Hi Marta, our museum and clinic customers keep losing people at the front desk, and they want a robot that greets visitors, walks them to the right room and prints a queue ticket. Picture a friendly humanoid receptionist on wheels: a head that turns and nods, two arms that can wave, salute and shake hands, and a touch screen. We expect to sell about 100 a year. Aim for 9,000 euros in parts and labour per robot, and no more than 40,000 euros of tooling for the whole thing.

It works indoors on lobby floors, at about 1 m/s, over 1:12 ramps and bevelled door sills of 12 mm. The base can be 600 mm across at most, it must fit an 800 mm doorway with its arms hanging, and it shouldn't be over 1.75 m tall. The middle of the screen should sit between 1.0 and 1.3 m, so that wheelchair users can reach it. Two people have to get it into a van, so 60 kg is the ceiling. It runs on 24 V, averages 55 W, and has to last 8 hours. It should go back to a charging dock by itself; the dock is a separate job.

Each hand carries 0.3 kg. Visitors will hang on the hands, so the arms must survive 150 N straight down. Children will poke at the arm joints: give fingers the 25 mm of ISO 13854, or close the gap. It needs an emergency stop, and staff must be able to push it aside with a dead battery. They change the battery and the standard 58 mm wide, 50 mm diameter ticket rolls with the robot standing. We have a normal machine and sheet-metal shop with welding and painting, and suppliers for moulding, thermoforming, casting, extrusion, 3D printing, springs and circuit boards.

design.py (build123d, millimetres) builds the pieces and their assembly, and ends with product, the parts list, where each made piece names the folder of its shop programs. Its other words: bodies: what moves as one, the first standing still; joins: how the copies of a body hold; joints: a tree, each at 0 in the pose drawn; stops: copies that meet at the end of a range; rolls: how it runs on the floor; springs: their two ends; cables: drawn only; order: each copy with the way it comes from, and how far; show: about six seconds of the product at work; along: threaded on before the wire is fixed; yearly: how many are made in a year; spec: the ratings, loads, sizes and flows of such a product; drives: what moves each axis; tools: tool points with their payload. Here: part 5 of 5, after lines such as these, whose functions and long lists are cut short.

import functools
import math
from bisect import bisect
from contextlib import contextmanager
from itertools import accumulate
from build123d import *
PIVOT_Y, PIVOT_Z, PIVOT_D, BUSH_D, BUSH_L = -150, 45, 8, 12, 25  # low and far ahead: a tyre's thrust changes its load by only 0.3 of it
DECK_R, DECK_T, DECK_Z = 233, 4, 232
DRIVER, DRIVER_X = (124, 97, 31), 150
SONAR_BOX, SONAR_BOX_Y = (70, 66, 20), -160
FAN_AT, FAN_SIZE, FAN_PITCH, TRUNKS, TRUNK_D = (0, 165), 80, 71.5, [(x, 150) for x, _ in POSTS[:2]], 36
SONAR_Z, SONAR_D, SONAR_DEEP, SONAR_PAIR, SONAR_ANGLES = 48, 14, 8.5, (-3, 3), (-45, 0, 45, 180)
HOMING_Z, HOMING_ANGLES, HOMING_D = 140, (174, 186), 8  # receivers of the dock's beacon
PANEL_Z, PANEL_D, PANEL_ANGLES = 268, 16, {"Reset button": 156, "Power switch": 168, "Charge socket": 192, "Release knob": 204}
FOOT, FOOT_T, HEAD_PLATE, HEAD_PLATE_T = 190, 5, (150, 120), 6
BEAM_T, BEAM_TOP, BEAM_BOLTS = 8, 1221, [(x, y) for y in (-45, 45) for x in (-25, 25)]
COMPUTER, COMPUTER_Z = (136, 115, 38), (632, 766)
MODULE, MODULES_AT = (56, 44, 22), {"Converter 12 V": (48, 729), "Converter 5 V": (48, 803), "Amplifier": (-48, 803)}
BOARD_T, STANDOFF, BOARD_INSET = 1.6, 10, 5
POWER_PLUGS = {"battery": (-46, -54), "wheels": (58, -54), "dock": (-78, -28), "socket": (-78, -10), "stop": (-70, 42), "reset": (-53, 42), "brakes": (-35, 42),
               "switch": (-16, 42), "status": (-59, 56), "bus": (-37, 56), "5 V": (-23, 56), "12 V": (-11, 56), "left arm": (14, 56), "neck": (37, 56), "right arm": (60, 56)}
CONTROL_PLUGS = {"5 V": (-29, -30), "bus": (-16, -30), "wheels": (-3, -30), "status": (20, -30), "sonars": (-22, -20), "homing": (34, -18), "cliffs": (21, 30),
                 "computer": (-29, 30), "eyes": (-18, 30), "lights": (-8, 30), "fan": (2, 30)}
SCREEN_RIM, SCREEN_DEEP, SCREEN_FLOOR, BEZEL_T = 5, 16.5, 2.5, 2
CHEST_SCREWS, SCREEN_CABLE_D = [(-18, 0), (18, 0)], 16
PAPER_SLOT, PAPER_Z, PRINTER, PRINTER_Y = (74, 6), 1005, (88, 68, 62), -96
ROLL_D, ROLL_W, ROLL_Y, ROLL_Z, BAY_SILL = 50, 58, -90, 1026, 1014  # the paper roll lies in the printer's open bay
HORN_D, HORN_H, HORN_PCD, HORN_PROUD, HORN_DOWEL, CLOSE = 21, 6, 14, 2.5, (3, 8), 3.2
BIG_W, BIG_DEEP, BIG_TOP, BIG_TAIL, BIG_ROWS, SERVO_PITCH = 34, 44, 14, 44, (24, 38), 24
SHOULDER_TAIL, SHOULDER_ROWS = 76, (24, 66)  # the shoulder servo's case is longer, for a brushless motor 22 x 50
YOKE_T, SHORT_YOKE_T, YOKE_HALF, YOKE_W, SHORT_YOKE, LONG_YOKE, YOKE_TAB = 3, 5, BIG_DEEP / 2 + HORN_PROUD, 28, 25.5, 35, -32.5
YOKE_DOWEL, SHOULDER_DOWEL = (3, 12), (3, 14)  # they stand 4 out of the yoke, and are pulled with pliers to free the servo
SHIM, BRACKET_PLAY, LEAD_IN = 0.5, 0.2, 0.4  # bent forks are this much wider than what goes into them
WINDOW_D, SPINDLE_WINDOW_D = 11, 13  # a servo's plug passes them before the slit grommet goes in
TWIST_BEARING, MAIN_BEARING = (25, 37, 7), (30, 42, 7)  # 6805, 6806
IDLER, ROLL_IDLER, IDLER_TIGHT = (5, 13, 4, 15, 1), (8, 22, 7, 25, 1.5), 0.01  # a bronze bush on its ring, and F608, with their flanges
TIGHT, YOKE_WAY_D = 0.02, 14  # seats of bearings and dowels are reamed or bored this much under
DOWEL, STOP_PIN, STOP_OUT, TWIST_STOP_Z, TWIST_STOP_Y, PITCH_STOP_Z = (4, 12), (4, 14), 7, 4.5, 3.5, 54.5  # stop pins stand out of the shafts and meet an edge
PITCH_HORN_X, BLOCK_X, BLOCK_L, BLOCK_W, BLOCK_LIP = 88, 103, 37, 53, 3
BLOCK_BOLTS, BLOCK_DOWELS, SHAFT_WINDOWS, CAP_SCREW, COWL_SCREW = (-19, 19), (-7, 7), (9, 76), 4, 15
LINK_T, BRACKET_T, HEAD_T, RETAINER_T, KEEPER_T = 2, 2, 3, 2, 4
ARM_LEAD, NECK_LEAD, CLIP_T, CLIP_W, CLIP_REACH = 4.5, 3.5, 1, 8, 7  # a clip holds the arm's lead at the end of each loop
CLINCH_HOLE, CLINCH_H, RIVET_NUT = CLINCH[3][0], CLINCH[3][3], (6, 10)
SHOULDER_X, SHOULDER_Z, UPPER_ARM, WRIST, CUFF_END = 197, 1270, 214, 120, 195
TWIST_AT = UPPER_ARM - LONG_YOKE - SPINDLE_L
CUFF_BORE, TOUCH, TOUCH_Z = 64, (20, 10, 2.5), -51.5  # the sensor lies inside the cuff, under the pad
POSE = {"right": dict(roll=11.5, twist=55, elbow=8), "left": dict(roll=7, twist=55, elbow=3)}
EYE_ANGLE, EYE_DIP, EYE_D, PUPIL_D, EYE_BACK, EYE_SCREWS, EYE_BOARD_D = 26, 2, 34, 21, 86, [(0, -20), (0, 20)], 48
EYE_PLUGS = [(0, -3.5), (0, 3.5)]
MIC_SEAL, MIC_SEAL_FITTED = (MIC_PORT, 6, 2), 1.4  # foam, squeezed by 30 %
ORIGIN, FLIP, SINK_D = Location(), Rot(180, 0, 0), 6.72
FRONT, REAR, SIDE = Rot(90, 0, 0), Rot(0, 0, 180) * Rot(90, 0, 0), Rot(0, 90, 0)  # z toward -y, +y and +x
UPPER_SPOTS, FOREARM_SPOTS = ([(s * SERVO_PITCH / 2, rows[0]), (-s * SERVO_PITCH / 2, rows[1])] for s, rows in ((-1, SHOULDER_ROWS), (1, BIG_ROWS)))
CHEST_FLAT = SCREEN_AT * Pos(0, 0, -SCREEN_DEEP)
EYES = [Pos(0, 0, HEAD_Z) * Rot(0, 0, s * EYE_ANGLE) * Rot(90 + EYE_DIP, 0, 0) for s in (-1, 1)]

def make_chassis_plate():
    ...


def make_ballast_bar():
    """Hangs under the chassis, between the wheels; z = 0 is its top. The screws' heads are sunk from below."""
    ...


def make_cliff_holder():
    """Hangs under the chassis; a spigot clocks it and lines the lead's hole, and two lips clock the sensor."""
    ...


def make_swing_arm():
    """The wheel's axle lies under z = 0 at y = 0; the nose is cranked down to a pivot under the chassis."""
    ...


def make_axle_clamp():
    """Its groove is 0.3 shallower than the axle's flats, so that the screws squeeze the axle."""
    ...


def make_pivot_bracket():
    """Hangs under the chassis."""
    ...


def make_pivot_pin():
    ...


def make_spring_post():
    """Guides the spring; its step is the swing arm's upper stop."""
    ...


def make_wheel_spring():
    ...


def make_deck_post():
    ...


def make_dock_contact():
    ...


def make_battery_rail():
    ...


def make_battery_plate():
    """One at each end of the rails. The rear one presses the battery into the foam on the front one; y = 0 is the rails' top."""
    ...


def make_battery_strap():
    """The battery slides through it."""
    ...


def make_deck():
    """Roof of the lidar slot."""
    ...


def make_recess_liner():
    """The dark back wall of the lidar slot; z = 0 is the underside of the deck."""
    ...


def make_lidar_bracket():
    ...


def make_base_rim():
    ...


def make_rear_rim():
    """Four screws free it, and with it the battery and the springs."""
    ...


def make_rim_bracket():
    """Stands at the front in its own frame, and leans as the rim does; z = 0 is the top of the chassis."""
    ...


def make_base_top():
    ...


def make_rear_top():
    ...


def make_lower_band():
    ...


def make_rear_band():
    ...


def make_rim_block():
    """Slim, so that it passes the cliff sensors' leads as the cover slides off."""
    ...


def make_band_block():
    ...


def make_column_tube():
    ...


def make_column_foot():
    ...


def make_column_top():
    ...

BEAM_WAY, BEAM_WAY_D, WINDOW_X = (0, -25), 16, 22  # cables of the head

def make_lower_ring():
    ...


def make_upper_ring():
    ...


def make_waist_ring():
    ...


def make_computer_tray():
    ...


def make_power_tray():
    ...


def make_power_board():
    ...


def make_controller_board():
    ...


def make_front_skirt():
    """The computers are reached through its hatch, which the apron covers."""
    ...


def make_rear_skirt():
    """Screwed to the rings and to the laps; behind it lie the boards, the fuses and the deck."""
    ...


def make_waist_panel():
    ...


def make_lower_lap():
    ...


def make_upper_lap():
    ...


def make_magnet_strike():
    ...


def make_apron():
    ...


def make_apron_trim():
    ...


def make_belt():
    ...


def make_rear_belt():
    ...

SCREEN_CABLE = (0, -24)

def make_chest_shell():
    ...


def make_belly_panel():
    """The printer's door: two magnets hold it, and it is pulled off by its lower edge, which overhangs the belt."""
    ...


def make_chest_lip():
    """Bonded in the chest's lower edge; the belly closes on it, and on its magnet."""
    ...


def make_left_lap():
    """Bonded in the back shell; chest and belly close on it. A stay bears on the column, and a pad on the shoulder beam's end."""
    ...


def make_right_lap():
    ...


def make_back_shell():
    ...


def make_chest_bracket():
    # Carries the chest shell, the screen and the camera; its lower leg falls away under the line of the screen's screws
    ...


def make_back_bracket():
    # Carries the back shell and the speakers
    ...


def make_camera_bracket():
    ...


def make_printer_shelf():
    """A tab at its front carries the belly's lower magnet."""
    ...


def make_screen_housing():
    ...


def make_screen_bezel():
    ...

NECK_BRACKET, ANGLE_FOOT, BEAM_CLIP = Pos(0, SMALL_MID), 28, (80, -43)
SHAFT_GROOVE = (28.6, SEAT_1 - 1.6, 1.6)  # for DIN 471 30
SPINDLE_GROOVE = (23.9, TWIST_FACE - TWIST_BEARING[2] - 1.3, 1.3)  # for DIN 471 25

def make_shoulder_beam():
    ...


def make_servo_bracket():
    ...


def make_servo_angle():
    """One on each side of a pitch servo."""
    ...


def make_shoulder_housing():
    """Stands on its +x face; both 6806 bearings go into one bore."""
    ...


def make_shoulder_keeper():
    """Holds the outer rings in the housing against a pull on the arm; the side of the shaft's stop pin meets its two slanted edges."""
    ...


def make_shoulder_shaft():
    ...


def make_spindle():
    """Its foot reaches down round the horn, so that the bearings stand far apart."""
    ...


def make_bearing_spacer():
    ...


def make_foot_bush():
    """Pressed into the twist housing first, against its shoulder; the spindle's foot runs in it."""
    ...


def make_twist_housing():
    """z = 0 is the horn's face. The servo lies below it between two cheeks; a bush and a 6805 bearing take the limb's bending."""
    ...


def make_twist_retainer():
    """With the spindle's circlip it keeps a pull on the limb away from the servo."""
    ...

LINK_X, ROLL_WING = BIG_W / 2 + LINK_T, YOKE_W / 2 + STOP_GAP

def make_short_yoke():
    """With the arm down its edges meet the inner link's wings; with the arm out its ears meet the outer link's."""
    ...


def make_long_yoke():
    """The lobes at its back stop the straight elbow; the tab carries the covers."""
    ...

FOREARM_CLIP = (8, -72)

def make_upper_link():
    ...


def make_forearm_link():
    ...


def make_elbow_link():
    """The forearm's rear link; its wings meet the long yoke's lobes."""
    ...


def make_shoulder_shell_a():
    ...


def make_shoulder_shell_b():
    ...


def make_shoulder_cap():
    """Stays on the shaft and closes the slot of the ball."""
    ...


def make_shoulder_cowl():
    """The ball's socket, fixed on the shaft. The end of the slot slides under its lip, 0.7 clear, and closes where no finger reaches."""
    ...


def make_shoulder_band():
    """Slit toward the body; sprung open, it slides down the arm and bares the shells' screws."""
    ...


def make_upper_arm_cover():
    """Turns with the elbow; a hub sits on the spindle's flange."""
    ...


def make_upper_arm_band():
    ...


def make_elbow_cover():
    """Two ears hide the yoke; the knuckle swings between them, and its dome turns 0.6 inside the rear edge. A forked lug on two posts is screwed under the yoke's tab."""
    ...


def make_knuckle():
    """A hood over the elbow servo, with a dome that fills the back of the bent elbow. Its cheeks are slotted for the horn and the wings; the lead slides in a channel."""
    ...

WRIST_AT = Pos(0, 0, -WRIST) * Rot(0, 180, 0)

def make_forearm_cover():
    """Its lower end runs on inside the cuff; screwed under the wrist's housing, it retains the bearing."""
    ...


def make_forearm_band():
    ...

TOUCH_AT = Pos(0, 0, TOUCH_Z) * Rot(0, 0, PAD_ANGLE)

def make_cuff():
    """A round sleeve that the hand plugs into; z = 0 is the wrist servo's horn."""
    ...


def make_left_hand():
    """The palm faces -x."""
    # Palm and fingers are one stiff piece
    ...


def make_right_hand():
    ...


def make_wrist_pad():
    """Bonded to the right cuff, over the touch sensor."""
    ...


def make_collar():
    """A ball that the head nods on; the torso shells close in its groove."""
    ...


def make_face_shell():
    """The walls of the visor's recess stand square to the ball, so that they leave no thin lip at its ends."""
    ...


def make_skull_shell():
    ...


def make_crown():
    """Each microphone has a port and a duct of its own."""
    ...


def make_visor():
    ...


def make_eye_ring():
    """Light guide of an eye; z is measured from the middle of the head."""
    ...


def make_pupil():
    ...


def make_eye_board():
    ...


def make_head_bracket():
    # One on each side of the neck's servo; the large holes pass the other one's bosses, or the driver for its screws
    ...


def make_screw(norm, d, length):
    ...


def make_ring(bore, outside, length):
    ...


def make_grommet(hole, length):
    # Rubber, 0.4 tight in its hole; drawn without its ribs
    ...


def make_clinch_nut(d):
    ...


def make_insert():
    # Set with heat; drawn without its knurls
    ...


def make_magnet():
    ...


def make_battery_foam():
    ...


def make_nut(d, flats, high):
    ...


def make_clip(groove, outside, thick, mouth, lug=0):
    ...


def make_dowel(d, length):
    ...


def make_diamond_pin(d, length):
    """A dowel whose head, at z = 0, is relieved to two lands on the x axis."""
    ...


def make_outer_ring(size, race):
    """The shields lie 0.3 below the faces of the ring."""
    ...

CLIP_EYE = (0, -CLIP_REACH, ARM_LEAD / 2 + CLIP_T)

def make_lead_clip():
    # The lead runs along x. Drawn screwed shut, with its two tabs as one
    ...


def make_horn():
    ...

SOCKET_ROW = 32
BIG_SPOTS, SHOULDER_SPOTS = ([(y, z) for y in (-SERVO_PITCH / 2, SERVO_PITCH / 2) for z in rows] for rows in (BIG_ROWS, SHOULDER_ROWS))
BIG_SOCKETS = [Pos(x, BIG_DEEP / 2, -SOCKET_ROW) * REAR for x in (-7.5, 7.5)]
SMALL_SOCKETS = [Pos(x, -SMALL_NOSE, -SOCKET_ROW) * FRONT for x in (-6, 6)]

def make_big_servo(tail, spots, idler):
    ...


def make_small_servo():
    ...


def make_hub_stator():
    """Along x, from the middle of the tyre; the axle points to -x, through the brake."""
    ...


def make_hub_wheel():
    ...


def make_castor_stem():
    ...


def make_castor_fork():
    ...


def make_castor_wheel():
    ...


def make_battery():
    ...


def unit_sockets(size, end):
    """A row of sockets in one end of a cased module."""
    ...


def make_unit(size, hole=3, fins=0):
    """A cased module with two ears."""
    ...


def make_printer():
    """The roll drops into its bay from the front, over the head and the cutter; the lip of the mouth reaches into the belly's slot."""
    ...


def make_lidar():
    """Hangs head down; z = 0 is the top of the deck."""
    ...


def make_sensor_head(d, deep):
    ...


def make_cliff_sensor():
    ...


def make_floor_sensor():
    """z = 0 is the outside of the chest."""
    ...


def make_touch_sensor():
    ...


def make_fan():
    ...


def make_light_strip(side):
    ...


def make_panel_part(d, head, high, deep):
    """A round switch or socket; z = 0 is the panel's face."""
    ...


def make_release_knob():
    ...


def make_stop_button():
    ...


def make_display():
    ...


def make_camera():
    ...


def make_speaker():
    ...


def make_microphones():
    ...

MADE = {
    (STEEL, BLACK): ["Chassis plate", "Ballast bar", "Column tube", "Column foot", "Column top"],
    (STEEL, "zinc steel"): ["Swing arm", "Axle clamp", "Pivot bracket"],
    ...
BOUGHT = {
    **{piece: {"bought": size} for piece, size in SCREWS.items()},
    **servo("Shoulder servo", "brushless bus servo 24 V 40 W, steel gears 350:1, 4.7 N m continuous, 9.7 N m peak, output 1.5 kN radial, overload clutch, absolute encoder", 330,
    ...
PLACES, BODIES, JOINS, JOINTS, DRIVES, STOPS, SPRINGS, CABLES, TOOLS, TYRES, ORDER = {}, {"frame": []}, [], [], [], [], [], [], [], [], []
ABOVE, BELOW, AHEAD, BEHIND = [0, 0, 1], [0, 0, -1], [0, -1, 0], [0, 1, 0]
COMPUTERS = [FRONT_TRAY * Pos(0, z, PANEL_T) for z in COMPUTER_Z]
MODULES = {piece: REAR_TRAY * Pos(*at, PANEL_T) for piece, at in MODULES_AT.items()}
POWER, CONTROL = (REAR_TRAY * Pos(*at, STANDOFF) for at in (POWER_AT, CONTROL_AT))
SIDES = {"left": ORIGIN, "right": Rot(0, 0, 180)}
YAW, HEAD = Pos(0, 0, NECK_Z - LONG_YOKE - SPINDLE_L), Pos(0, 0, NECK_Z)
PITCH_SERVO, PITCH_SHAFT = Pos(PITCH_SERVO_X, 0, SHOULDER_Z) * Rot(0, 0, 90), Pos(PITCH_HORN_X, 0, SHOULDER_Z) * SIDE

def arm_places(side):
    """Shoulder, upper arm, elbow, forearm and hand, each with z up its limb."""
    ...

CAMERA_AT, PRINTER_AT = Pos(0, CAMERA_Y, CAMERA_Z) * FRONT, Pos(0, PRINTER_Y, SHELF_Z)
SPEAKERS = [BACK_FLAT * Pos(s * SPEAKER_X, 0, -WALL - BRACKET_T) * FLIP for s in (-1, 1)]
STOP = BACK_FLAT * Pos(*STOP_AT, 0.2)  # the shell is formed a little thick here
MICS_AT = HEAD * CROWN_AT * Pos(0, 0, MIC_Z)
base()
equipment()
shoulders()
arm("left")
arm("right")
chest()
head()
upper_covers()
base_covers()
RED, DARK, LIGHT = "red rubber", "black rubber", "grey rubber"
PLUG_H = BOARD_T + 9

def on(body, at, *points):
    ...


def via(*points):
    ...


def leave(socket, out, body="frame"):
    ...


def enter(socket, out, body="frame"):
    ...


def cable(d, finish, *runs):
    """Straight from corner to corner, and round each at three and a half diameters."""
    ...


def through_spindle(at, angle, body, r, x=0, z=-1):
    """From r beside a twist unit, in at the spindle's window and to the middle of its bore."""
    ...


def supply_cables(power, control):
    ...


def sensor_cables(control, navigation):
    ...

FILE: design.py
def trunk_cables(power, control, navigation):
    def climb(x, y, up_x, up_y):
        """From behind the boards, through the upper rings and on inside the column."""
        return via((x, y, 845), (x, y, 960), (up_x, up_y, 1030))

    talk = {s: [COMPUTERS[1] * at for at in unit_sockets(COMPUTER, s)] for s in (-1, 1)}
    twelve, five, amplifier = ({s: [at * socket for socket in unit_sockets(MODULE, s)] for s in (-1, 1)} for at in MODULES.values())
    cable(4, RED, leave(power["12 V"], 20), via((-112, 93, 695)), enter(twelve[1][0], 36))
    cable(4, RED, leave(power["5 V"], 26), via((-122, 99, 700)), enter(five[1][0], 46))
    cable(3.5, RED, leave(five[-1][0], 18), via((-2, 96, 785), (71, 100, 740)), enter(control["5 V"], 25))
    cable(3.5, LIGHT, leave(control["bus"], 18), enter(power["bus"], 18))
    cable(4.5, LIGHT, leave(control["status"], 24), enter(power["status"], 24))
    cable(3.5, RED, leave(twelve[-1][1], 14), via((-6, 66, 793)), enter(amplifier[1][0], 14)[1:])
    for y, socket in ((-20, navigation[-1][4]), (-30, talk[-1][0])):
        cable(4, RED, leave(twelve[1][1], 44), via((-120, y, 740)), enter(socket, 52))
    cable(4, LIGHT, leave(navigation[1][4], 22), enter(talk[1][0], 22))
    cable(4, LIGHT, leave(navigation[1][3], 56), via((124, 40, 700), (124, 100, 767)), enter(control["computer"], 26))
    cable(3, LIGHT, leave(talk[1][2], 48), enter(amplifier[-1][0], 40))
    for speaker, s in zip(SPEAKERS, (1, -1)):
        cable(3, DARK, leave(amplifier[1][1], 12 - s * 2), climb(8 + s * 2, 84, s * 27, 30), enter(speaker * Pos(0, 0, 24), 52))
    cable(4.5, DARK, leave(power["stop"], 56), via((100, 100, 790), (98, 40, 860), (80, 40, 960), (76, 60, 1010), (76, 60, 1130)), enter(STOP * Pos(0, 0, -30) * Rot(0, -90, 0) * Pos(0, 0, 9.5), 70))
    screen = CHEST_FLAT * Pos(*SCREEN_CABLE, SCREEN_FLOOR) * FLIP
    cable(4.5, DARK, leave(screen * Pos(2.5, 0), 40), via((3, -12, 1135), (3, -12, 900), (112, -12, 840)), enter(talk[1][3], 44))
    cable(3.5, RED, leave(screen * Pos(-2.5, 0), 40), via((-3, -12, 1135), (-3, -12, 900), (-112, 10, 800)), enter(twelve[1][1], 36))
    printer = {s: PRINTER_AT * unit_sockets(PRINTER, s)[2] for s in (-1, 1)}
    cable(3.5, DARK, leave(printer[-1], 34), via((-78, -40, 970), (-98, -40, 860)), enter(talk[-1][4], 30))
    cable(3.5, RED, leave(PRINTER_AT * unit_sockets(PRINTER, -1)[1], 40), via((-86, -30, 970), (-100, 30, 860)), enter(twelve[1][1], 28))
    cable(3.5, DARK, leave(CAMERA_AT * Pos(8.5, -11, 5) * FRONT, 22), via((80, -68, 1244), (80, -68, 1195), (80, -45, 1100), (80, -40, 970), (98, -40, 860)), enter(talk[1][4], 30))
    for side, s in (("left", 1), ("right", -1)):
        cable(ARM_LEAD, DARK, leave(power[f"{side} arm"], 36), climb(s * 14, 108, s * 25.5, 7.5), via((s * 25.5, 7.5, 1200)), enter(SIDES[side] * PITCH_SERVO * BIG_SOCKETS[s > 0], 16))
    cable(NECK_LEAD, DARK, leave(power["neck"], 40), climb(0, 114, 4, -23.5), via((3, -25, 1200)), enter(YAW * SMALL_SOCKETS[1], 12.5))
    yaw, nod = "neck yaw", "neck pitch"
    cable(NECK_LEAD, DARK, leave(YAW * SMALL_SOCKETS[0], 13), through_spindle(YAW, 0, yaw, 25, -2.3, -2), on(yaw, HEAD, (-3, 1, -23), (6, 27, -19)),
          on(nod, HEAD, (6, 27, 8), (24, 27, 32), (24, 7.5, 32)))
    eyes = [HEAD * eye * Pos(0, 0, EYE_BACK - BOARD_T - 5) * FLIP for eye in EYES]
    cable(3.5, LIGHT, leave(control["eyes"], 24), climb(0, 98, 0, -28), via((0, -28, 1240)), through_spindle(YAW, 0, yaw, 28, 0, 1), on(yaw, HEAD, (0, -1, -23), (0, -27, -19)),
          on(nod, HEAD, (0, -27, 70)), enter(eyes[0] * Pos(*EYE_PLUGS[1]), 30, nod))
    cable(3.5, LIGHT, leave(eyes[0] * Pos(*EYE_PLUGS[0]), 16, nod), enter(eyes[1] * Pos(*EYE_PLUGS[1]), 16, nod))
    cable(3, DARK, leave(talk[-1][3], 40), via((-108, -14, 840), (-4, -20, 940), (-2, -27, 1240)), through_spindle(YAW, 0, yaw, 25, 2.3, -2), on(yaw, HEAD, (3, 1, -23), (-6, 27, -19)),
          on(nod, HEAD, (-6, 27, 86), (0, 0, 109)), enter(MICS_AT * Pos(0, 0, -5) * FLIP, 30, nod))

def arm_cables(side):
    s, half = 1 if side == "left" else -1, SIDES[side]
    pitch, roll, twist, bend, wrist = (f"{side} {n}" for n in ("shoulder pitch", "shoulder roll", "arm twist", "elbow", "wrist"))
    _, upper, elbow, fore, cuff = arm_places(side)
    twister, (inner, outer), face = upper * Pos(0, 0, -TWIST_AT) * Rot(0, 180, 0), (PITCH_HORN_X + z for z in SHAFT_WINDOWS), (BIG_DEEP + ARM_LEAD) / 2 + 0.25
    (_, eye_y, eye_z), (clip_x, clip_y) = CLIP_EYE, BEAM_CLIP
    x, y, low = -LINK_X - eye_z, UPPER_SPOTS[1][0] - eye_y, BEAM_TOP + eye_z
    # A loop in front of the shaft pays out 45 for the pitch; one hangs beside the upper arm's inner link, and pays out 60 for the roll. Each ends in a clip
    cable(ARM_LEAD, DARK, leave(half * PITCH_SERVO * BIG_SOCKETS[s < 0], 16),
          via((s * 25.5, -36, 1238), (s * 60, clip_y + eye_y, 1236), (s * (clip_x - 10), clip_y + eye_y, low), (s * inner, clip_y + eye_y, low), (s * inner, -62, 1284), (s * inner, -30, 1284), (s * inner, -30, 1237)),
          on(pitch, half * Pos(0, 0, SHOULDER_Z), (inner, 0, -33), (inner, 0, 0), (outer, 0, 0), (outer, 0, -29)),
          on(roll, upper, (-25, -8, -60), (-25, -8, -116), (x - 1, y, -116), (x, y, -48), (-21, face + 2, -SOCKET_ROW), (-7.5, face, -SOCKET_ROW)))
    cable(ARM_LEAD, DARK, on(roll, upper, (7.5, face, -SOCKET_ROW), (7.5, face + 1, -SHOULDER_TAIL - 17), (6 * s, -28, -SHOULDER_TAIL - 5)), enter(twister * SMALL_SOCKETS[s < 0], 16, roll))
    # The elbow's loop hangs behind the rear link and pays out 48 through the knuckle's channel
    y = FOREARM_CLIP[0] - eye_y
    cable(ARM_LEAD, DARK, leave(twister * SMALL_SOCKETS[s > 0], 16, roll), through_spindle(twister, s * POSE[side]["twist"], twist, 31), on(twist, elbow, (1, 0, 19)),
          on(bend, fore, (-21.7, 0, 19), (-21.7, 0, -64), (x - 1, -12, -84), (x - 1, -12, -114), (x - 0.5, y, -114), (x, y, -56), (-20, face + 2.5, -SOCKET_ROW - 4), (-7.5, face, -SOCKET_ROW)))
    cable(ARM_LEAD, DARK, on(bend, fore, (7.5, face, -SOCKET_ROW), (7.5, face, -60), (6, -28, -56)), enter(fore * WRIST_AT * SMALL_SOCKETS[0], 16, bend))
    if side == "right":
        cable(2.5, LIGHT, leave(fore * WRIST_AT * SMALL_SOCKETS[1], 10, bend), on(bend, fore * WRIST_AT, (4, -22, 12)), through_spindle(fore * WRIST_AT, POSE[side]["twist"], wrist, 23),
              on(wrist, cuff * TOUCH_AT, (0, 0, -2), (CUFF_BORE / 2 - TOUCH[2], 0, -2)))


ends = ({name: POWER * Pos(*at, PLUG_H) for name, at in POWER_PLUGS.items()}, {name: CONTROL * Pos(*at, PLUG_H) for name, at in CONTROL_PLUGS.items()},
        {s: [COMPUTERS[0] * at for at in unit_sockets(COMPUTER, s)] for s in (-1, 1)})
supply_cables(*ends[:2])
sensor_cables(*ends[1:])
trunk_cables(*ends)
arm_cables("left")
arm_cables("right")

if __name__ == "__main__":
    def copies(piece, shape):
        return [at * shape for at in PLACES[piece]]

    horn, computer, module = make_horn(), make_unit(COMPUTER, fins=12), make_unit(MODULE, fins=6)
    assembly = Compound(children=[
        *copies("Chassis plate", make_chassis_plate()),  # Chassis plate
        *copies("Ballast bar", make_ballast_bar()),  # Ballast bar
        *copies("Castor nut", make_clinch_nut(8)),  # Castor nut
        *copies("Castor stem", make_castor_stem()),  # Castor stem
        *copies("Castor fork", make_castor_fork()),  # Castor fork
        *copies("Castor wheel", make_castor_wheel()),  # Castor wheel
        *copies("Cliff holder", make_cliff_holder()),  # Cliff holder
        *copies("Cliff sensor", make_cliff_sensor()),  # Cliff sensor
        *copies("Ring terminal", make_ring(3.2, 14, 1)),  # Ring terminal
        *copies("Earth lug", make_ring(5.3, 14, 1)),  # Earth lug
        *copies("Pivot bracket", make_pivot_bracket()),  # Pivot bracket
        *copies("Swing arm", make_swing_arm()),  # Swing arm
        *copies("Pivot bush", make_ring(PIVOT_D + 0.02, BUSH_D + 0.04, BUSH_L)),  # Pivot bush
        *copies("Hub motor stator", make_hub_stator()),  # Hub motor stator
        *copies("Hub motor wheel", make_hub_wheel()),  # Hub motor wheel
        *copies("Axle clamp", make_axle_clamp()),  # Axle clamp
        *copies("Pivot pin", make_pivot_pin()),  # Pivot pin
        *copies("Pivot clip", make_clip(7, 14, 0.9, 5.8)),  # Pivot clip
        *copies("Wheel spring", make_wheel_spring()),  # Wheel spring
        *copies("Spring post", make_spring_post()),  # Spring post
        *copies("Battery rail", make_battery_rail()),  # Battery rail
        *copies("Battery plate", make_battery_plate()),  # Battery plate
        *copies("Battery strap", make_battery_strap()),  # Battery strap
        *copies("Battery foam", make_battery_foam()),  # Battery foam
        *copies("Deck post", make_deck_post()),  # Deck post
        *copies("Sonar module", make_unit(SONAR_BOX)),  # Sonar module
        *copies("Rim bracket", make_rim_bracket()),  # Rim bracket
        *copies("Base rim", make_base_rim()),  # Base rim
        *copies("Base top", make_base_top()),  # Base top
        *copies("Rear rim", make_rear_rim()),  # Rear rim
        *copies("Rear top", make_rear_top()),  # Rear top
        *copies("Rim block", make_rim_block()),  # Rim block
        *copies("Light strip", make_light_strip("front")),  # Light strip
        *copies("Rear light strip", make_light_strip("rear")),  # Rear light strip
        *copies("Dock contact", make_dock_contact()),  # Dock contact
        *copies("Dock washer", make_ring(8.4, 16, 0.5)),  # Dock washer
        *copies("Dock receiver", make_sensor_head(HOMING_D, 12)),  # Dock receiver
        *copies("Sonar head", make_sensor_head(SONAR_D, SONAR_DEEP)),  # Sonar head
        *copies("Deck", make_deck()),  # Deck
        *copies("Deck grommet", make_grommet(TRUNK_D, DECK_T + 1)),  # Deck grommet
        *copies("Recess liner", make_recess_liner()),  # Recess liner
        *copies("Clinch nut", make_clinch_nut(3)),  # Clinch nut
        *copies("Wheel driver", make_unit(DRIVER, hole=4, fins=10)),  # Wheel driver
        *copies("Lidar", make_lidar()),  # Lidar
        *copies("Lidar bracket", make_lidar_bracket()),  # Lidar bracket
        *copies("Fan", make_fan()),  # Fan
        *copies("Column foot", make_column_foot()),  # Column foot
        *copies("Column tube", make_column_tube()),  # Column tube
        *copies("Column top", make_column_top()),  # Column top
        *copies("Rivet nut", make_ring(4, *RIVET_NUT)),  # Rivet nut
        *copies("Lower band", make_lower_band()),  # Lower band
        *copies("Rear band", make_rear_band()),  # Rear band
        *copies("Band block", make_band_block()),  # Band block
        *copies("Power switch", make_panel_part(PANEL_D, 19, 2, 30)),  # Power switch
        *copies("Reset button", make_panel_part(PANEL_D, 19, 2, 30)),  # Reset button
        *copies("Release knob", make_release_knob()),  # Release knob
        *copies("Panel nut", make_nut(PANEL_D, 19, 3)),  # Panel nut
        *copies("Charge socket", make_panel_part(PANEL_D, 19, 5, 16)),  # Charge socket
        *copies("Lower ring", make_lower_ring()),  # Lower ring
        *copies("Upper ring", make_upper_ring()),  # Upper ring
        *copies("Waist ring", make_waist_ring()),  # Waist ring
        *copies("Computer tray", make_computer_tray()),  # Computer tray
        *copies("Navigation computer", computer),  # Navigation computer
        *copies("Interaction computer", computer),  # Interaction computer
        *copies("Power tray", make_power_tray()),  # Power tray
        *copies("Standoff", make_ring(3, 4.2, STANDOFF)),  # Standoff
        *copies("Power board", make_power_board()),  # Power board
        *copies("Controller board", make_controller_board()),  # Controller board
        *copies("Converter 12 V", module),  # Converter 12 V
        *copies("Converter 5 V", module),  # Converter 5 V
        *copies("Amplifier", module),  # Amplifier
        *copies("Printer shelf", make_printer_shelf()),  # Printer shelf
        *copies("Paper roll", make_ring(12, ROLL_D, ROLL_W)),  # Paper roll
        *copies("Front skirt", make_front_skirt()),  # Front skirt
        *copies("Lower lap", make_lower_lap()),  # Lower lap
        *copies("Upper lap", make_upper_lap()),  # Upper lap
        *copies("Insert", make_insert()),  # Insert
        *copies("Magnet strike", make_magnet_strike()),  # Magnet strike
        *copies("Apron trim", make_apron_trim()),  # Apron trim
        *copies("Belt", make_belt()),  # Belt
        *copies("Rear belt", make_rear_belt()),  # Rear belt
        *copies("Waist panel", make_waist_panel()),  # Waist panel
        *copies("Shoulder beam", make_shoulder_beam()),  # Shoulder beam
        *copies("Beam grommet", make_grommet(BEAM_WAY_D, BEAM_T + HEAD_PLATE_T + 1)),  # Beam grommet
        *copies("Servo bracket", make_servo_bracket()),  # Servo bracket
        *copies("Servo angle", make_servo_angle()),  # Servo angle
        *copies("Lead clip", make_lead_clip()),  # Lead clip
        *copies("Twist housing", make_twist_housing()),  # Twist housing
        *copies("Foot bush", make_foot_bush()),  # Foot bush
        *copies("Spindle", make_spindle()),  # Spindle
        *copies("Twist bearing outer", make_outer_ring(TWIST_BEARING, 28.8)),  # Twist bearing outer
        *copies("Twist bearing inner", make_ring(TWIST_BEARING[0], 28.8, TWIST_BEARING[2])),  # Twist bearing inner
        *copies("Spindle circlip", make_clip(SPINDLE_GROOVE[0], 29, 1.2, 4, 4.4)),  # Spindle circlip
        *copies("Spindle grommet", make_ring(SPINDLE_WINDOW_D - 3, SPINDLE_WINDOW_D + 0.3, 6)),  # Spindle grommet
        *copies("Stop pin", make_dowel(*STOP_PIN)),  # Stop pin
        *copies("Horn dowel", make_dowel(*HORN_DOWEL)),  # Horn dowel
        *copies("Yoke dowel", make_dowel(*YOKE_DOWEL)),  # Yoke dowel
        *copies("Shoulder dowel", make_dowel(*SHOULDER_DOWEL)),  # Shoulder dowel
        *copies("Horn diamond pin", make_diamond_pin(*HORN_DOWEL)),  # Horn diamond pin
        *copies("Yoke diamond pin", make_diamond_pin(*YOKE_DOWEL)),  # Yoke diamond pin
        *copies("Shoulder diamond pin", make_diamond_pin(*SHOULDER_DOWEL)),  # Shoulder diamond pin
        *copies("Twist retainer", make_twist_retainer()),  # Twist retainer
        *copies("Twist servo", make_small_servo()),  # Twist servo
        *copies("Twist servo horn", horn),  # Twist servo horn
        *copies("Shoulder housing", make_shoulder_housing()),  # Shoulder housing
        *copies("Dowel", make_dowel(*DOWEL)),  # Dowel
        *copies("Diamond pin", make_diamond_pin(*DOWEL)),  # Diamond pin
        *copies("Shoulder bearing outer", make_outer_ring(MAIN_BEARING, 34)),  # Shoulder bearing outer
        *copies("Shoulder bearing inner", make_ring(MAIN_BEARING[0], 34, MAIN_BEARING[2])),  # Shoulder bearing inner
        *copies("Bearing spacer", make_bearing_spacer()),  # Bearing spacer
        *copies("Shoulder keeper", make_shoulder_keeper()),  # Shoulder keeper
        *copies("Shoulder shaft", make_shoulder_shaft()),  # Shoulder shaft
        *copies("Shaft circlip", make_clip(SHAFT_GROOVE[0], 35, 1.5, 4, 5)),  # Shaft circlip
        *copies("Shaft grommet", make_ring(WINDOW_D - 3, WINDOW_D + 0.3, 7)),  # Shaft grommet
        *copies("Shoulder servo", make_big_servo(SHOULDER_TAIL, SHOULDER_SPOTS, ROLL_IDLER)),  # Shoulder servo
        *copies("Shoulder servo horn", horn),  # Shoulder servo horn
        *copies("Chest bracket", make_chest_bracket()),  # Chest bracket
        *copies("Screen grommet", make_grommet(SCREEN_CABLE_D, BRACKET_T)),  # Screen grommet
        *copies("Long yoke", make_long_yoke()),  # Long yoke
        *copies("Yoke grommet", make_grommet(YOKE_WAY_D, YOKE_T)),  # Yoke grommet
        *copies("Hinge servo", make_big_servo(BIG_TAIL, BIG_SPOTS, IDLER)),  # Hinge servo
        *copies("Hinge servo horn", horn),  # Hinge servo horn
        *copies("Idler bearing outer", make_outer_ring(IDLER, 8)),  # Idler bearing outer
        *copies("Idler bearing inner", make_ring(IDLER[0], 8, IDLER[2])),  # Idler bearing inner
        *copies("Idler shim", make_ring(IDLER[0], 10, SHIM)),  # Idler shim
        *copies("Short yoke", make_short_yoke()),  # Short yoke
        *copies("Roll bearing outer", make_outer_ring(ROLL_IDLER, 12)),  # Roll bearing outer
        *copies("Roll bearing inner", make_ring(ROLL_IDLER[0], 12, ROLL_IDLER[2])),  # Roll bearing inner
        *copies("Roll shim", make_ring(ROLL_IDLER[0], 14, SHIM)),  # Roll shim
        *copies("Upper link", make_upper_link()),  # Upper link
        *copies("Shoulder cap", make_shoulder_cap()),  # Shoulder cap
        *copies("Shoulder cowl", make_shoulder_cowl()),  # Shoulder cowl
        *copies("Shoulder shell A", make_shoulder_shell_a()),  # Shoulder shell A
        *copies("Shoulder shell B", make_shoulder_shell_b()),  # Shoulder shell B
        *copies("Shoulder band", make_shoulder_band()),  # Shoulder band
        *copies("Upper arm cover", make_upper_arm_cover()),  # Upper arm cover
        *copies("Upper arm band", make_upper_arm_band()),  # Upper arm band
        *copies("Forearm link", make_forearm_link()),  # Forearm link
        *copies("Elbow link", make_elbow_link()),  # Elbow link
        *copies("Knuckle", make_knuckle()),  # Knuckle
        *copies("Elbow cover", make_elbow_cover()),  # Elbow cover
        *copies("Forearm cover", make_forearm_cover()),  # Forearm cover
        *copies("Forearm band", make_forearm_band()),  # Forearm band
        *copies("Cuff", make_cuff()),  # Cuff
        *copies("Left hand", make_left_hand()),  # Left hand
        *copies("Right hand", make_right_hand()),  # Right hand
        *copies("Wrist pad", make_wrist_pad()),  # Wrist pad
        *copies("Touch sensor", make_touch_sensor()),  # Touch sensor
        *copies("Printer", make_printer()),  # Printer
        *copies("Camera bracket", make_camera_bracket()),  # Camera bracket
        *copies("Camera", make_camera()),  # Camera
        *copies("Collar", make_collar()),  # Collar
        *copies("Chest shell", make_chest_shell()),  # Chest shell
        *copies("Chest lip", make_chest_lip()),  # Chest lip
        *copies("Belly panel", make_belly_panel()),  # Belly panel
        *copies("Floor sensor", make_floor_sensor()),  # Floor sensor
        *copies("Screen housing", make_screen_housing()),  # Screen housing
        *copies("Display", make_display()),  # Display
        *copies("Screen bezel", make_screen_bezel()),  # Screen bezel
        *copies("Back bracket", make_back_bracket()),  # Back bracket
        *copies("Speaker", make_speaker()),  # Speaker
        *copies("Back shell", make_back_shell()),  # Back shell
        *copies("Left lap", make_left_lap()),  # Left lap
        *copies("Right lap", make_right_lap()),  # Right lap
        *copies("Stop button", make_stop_button()),  # Stop button
        *copies("Stop button nut", make_nut(22, 26, 5)),  # Stop button nut
        *copies("Head bracket", make_head_bracket()),  # Head bracket
        *copies("Microphone array", make_microphones()),  # Microphone array
        *copies("Microphone seal", make_ring(*MIC_SEAL)),  # Microphone seal
        *copies("Face shell", make_face_shell()),  # Face shell
        *copies("Visor", make_visor()),  # Visor
        *copies("Eye ring", make_eye_ring()),  # Eye ring
        *copies("Pupil", make_pupil()),  # Pupil
        *copies("Eye board", make_eye_board()),  # Eye board
        *copies("Crown", make_crown()),  # Crown
        *copies("Skull shell", make_skull_shell()),  # Skull shell
        *copies("Rear skirt", make_rear_skirt()),  # Rear skirt
        *copies("Apron", make_apron()),  # Apron
        *copies("Magnet", make_magnet()),  # Magnet
        *copies("Battery", make_battery()),  # Battery
        *copies("Button screw M3x6", make_screw("ISO7380", 3, 6)),  # Button screw M3x6
        *copies("Button screw M3x8", make_screw("ISO7380", 3, 8)),  # Button screw M3x8
        *copies("Button screw M3x10", make_screw("ISO7380", 3, 10)),  # Button screw M3x10
        *copies("Button screw M3x12", make_screw("ISO7380", 3, 12)),  # Button screw M3x12
        *copies("Button screw M3x25", make_screw("ISO7380", 3, 25)),  # Button screw M3x25
        *copies("Button screw M4x6", make_screw("ISO7380", 4, 6)),  # Button screw M4x6
        *copies("Button screw M4x8", make_screw("ISO7380", 4, 8)),  # Button screw M4x8
        *copies("Button screw M4x12", make_screw("ISO7380", 4, 12)),  # Button screw M4x12
        *copies("Button screw M5x10", make_screw("ISO7380", 5, 10)),  # Button screw M5x10
        *copies("Button screw M8x16", make_screw("ISO7380", 8, 16)),  # Button screw M8x16
        *copies("Cap screw M4x20", make_screw("ISO4762", 4, 20)),  # Cap screw M4x20
        *copies("Cap screw M5x8", make_screw("ISO4762", 5, 8)),  # Cap screw M5x8
        *copies("Cap screw M5x12", make_screw("ISO4762", 5, 12)),  # Cap screw M5x12
        *copies("Cap screw M5x16", make_screw("ISO4762", 5, 16)),  # Cap screw M5x16
        *copies("Cap screw M6x16", make_screw("ISO4762", 6, 16)),  # Cap screw M6x16
        *copies("Cap screw M6x35", make_screw("ISO4762", 6, 35)),  # Cap screw M6x35
        *copies("Cap screw M8x20", make_screw("ISO4762", 8, 20)),  # Cap screw M8x20
        *copies("Sunk screw M3x8", make_screw("ISO10642", 3, 8)),  # Sunk screw M3x8
        *copies("Tapping screw 2.2", make_screw("TAPPING", 2.2, 6.5)),  # Tapping screw 2.2
        *copies("Tapping screw 2.9", make_screw("TAPPING", 2.9, 13)),  # Tapping screw 2.9
        *copies("Tapping screw 4.2", make_screw("TAPPING", 4.2, 16)),  # Tapping screw 4.2
    ])

SHOW = [
    {"move": {"roll": 300, "neck yaw": -25}, "seconds": 1.2},
    {"move": {"right shoulder pitch": 35, "right arm twist": 55, "right elbow": 55, "right wrist": 55, "neck pitch": 12}, "seconds": 1.2},
    {"move": {"right shoulder pitch": 25, "right elbow": 70, "right shoulder roll": 8, "neck pitch": 0}, "seconds": 0.6},
    {"move": {"left shoulder pitch": 110, "left shoulder roll": 40, "left arm twist": 55, "left elbow": 75, "left wrist": 110, "neck yaw": 35, "neck pitch": -10}, "seconds": 1.5},
    {"move": {"left arm twist": 20, "left elbow": 45, "right shoulder pitch": 0, "right elbow": 20}, "seconds": 0.6},
    {"move": {"left arm twist": 75, "left elbow": 85, "neck yaw": 0, "neck pitch": 0}, "seconds": 0.7},
]

product = {
    "name": "Humanoid reception robot",
    "yearly": 100,
    "pieces": {**{piece: {"folder": piece.lower().replace(" ", "_"), "material": material, "finish": finish} for (material, finish), pieces in MADE.items() for piece in pieces}, **BOUGHT},
    "bodies": BODIES,
    "joins": JOINS,
    "joints": JOINTS,
    "stops": STOPS,  # they meet just beyond the controller's ranges, and keep a joint that is turned by hand from winding up its lead
    "springs": SPRINGS,
    "drives": DRIVES,
    "tools": TOOLS,
    "rolls": {"along": AHEAD, "wheels": TYRES},
    "cables": CABLES,
    "order": ORDER,
    "show": SHOW,
    "spec": {"size": [None, None, 1548], "grams": 58000, "volts": 24, "watts": 55, "run_hours": 8,
             "loads": [{"on": "Right hand-1", "newtons": 150, "way": BELOW}]},  # a visitor pulls on the hand
}
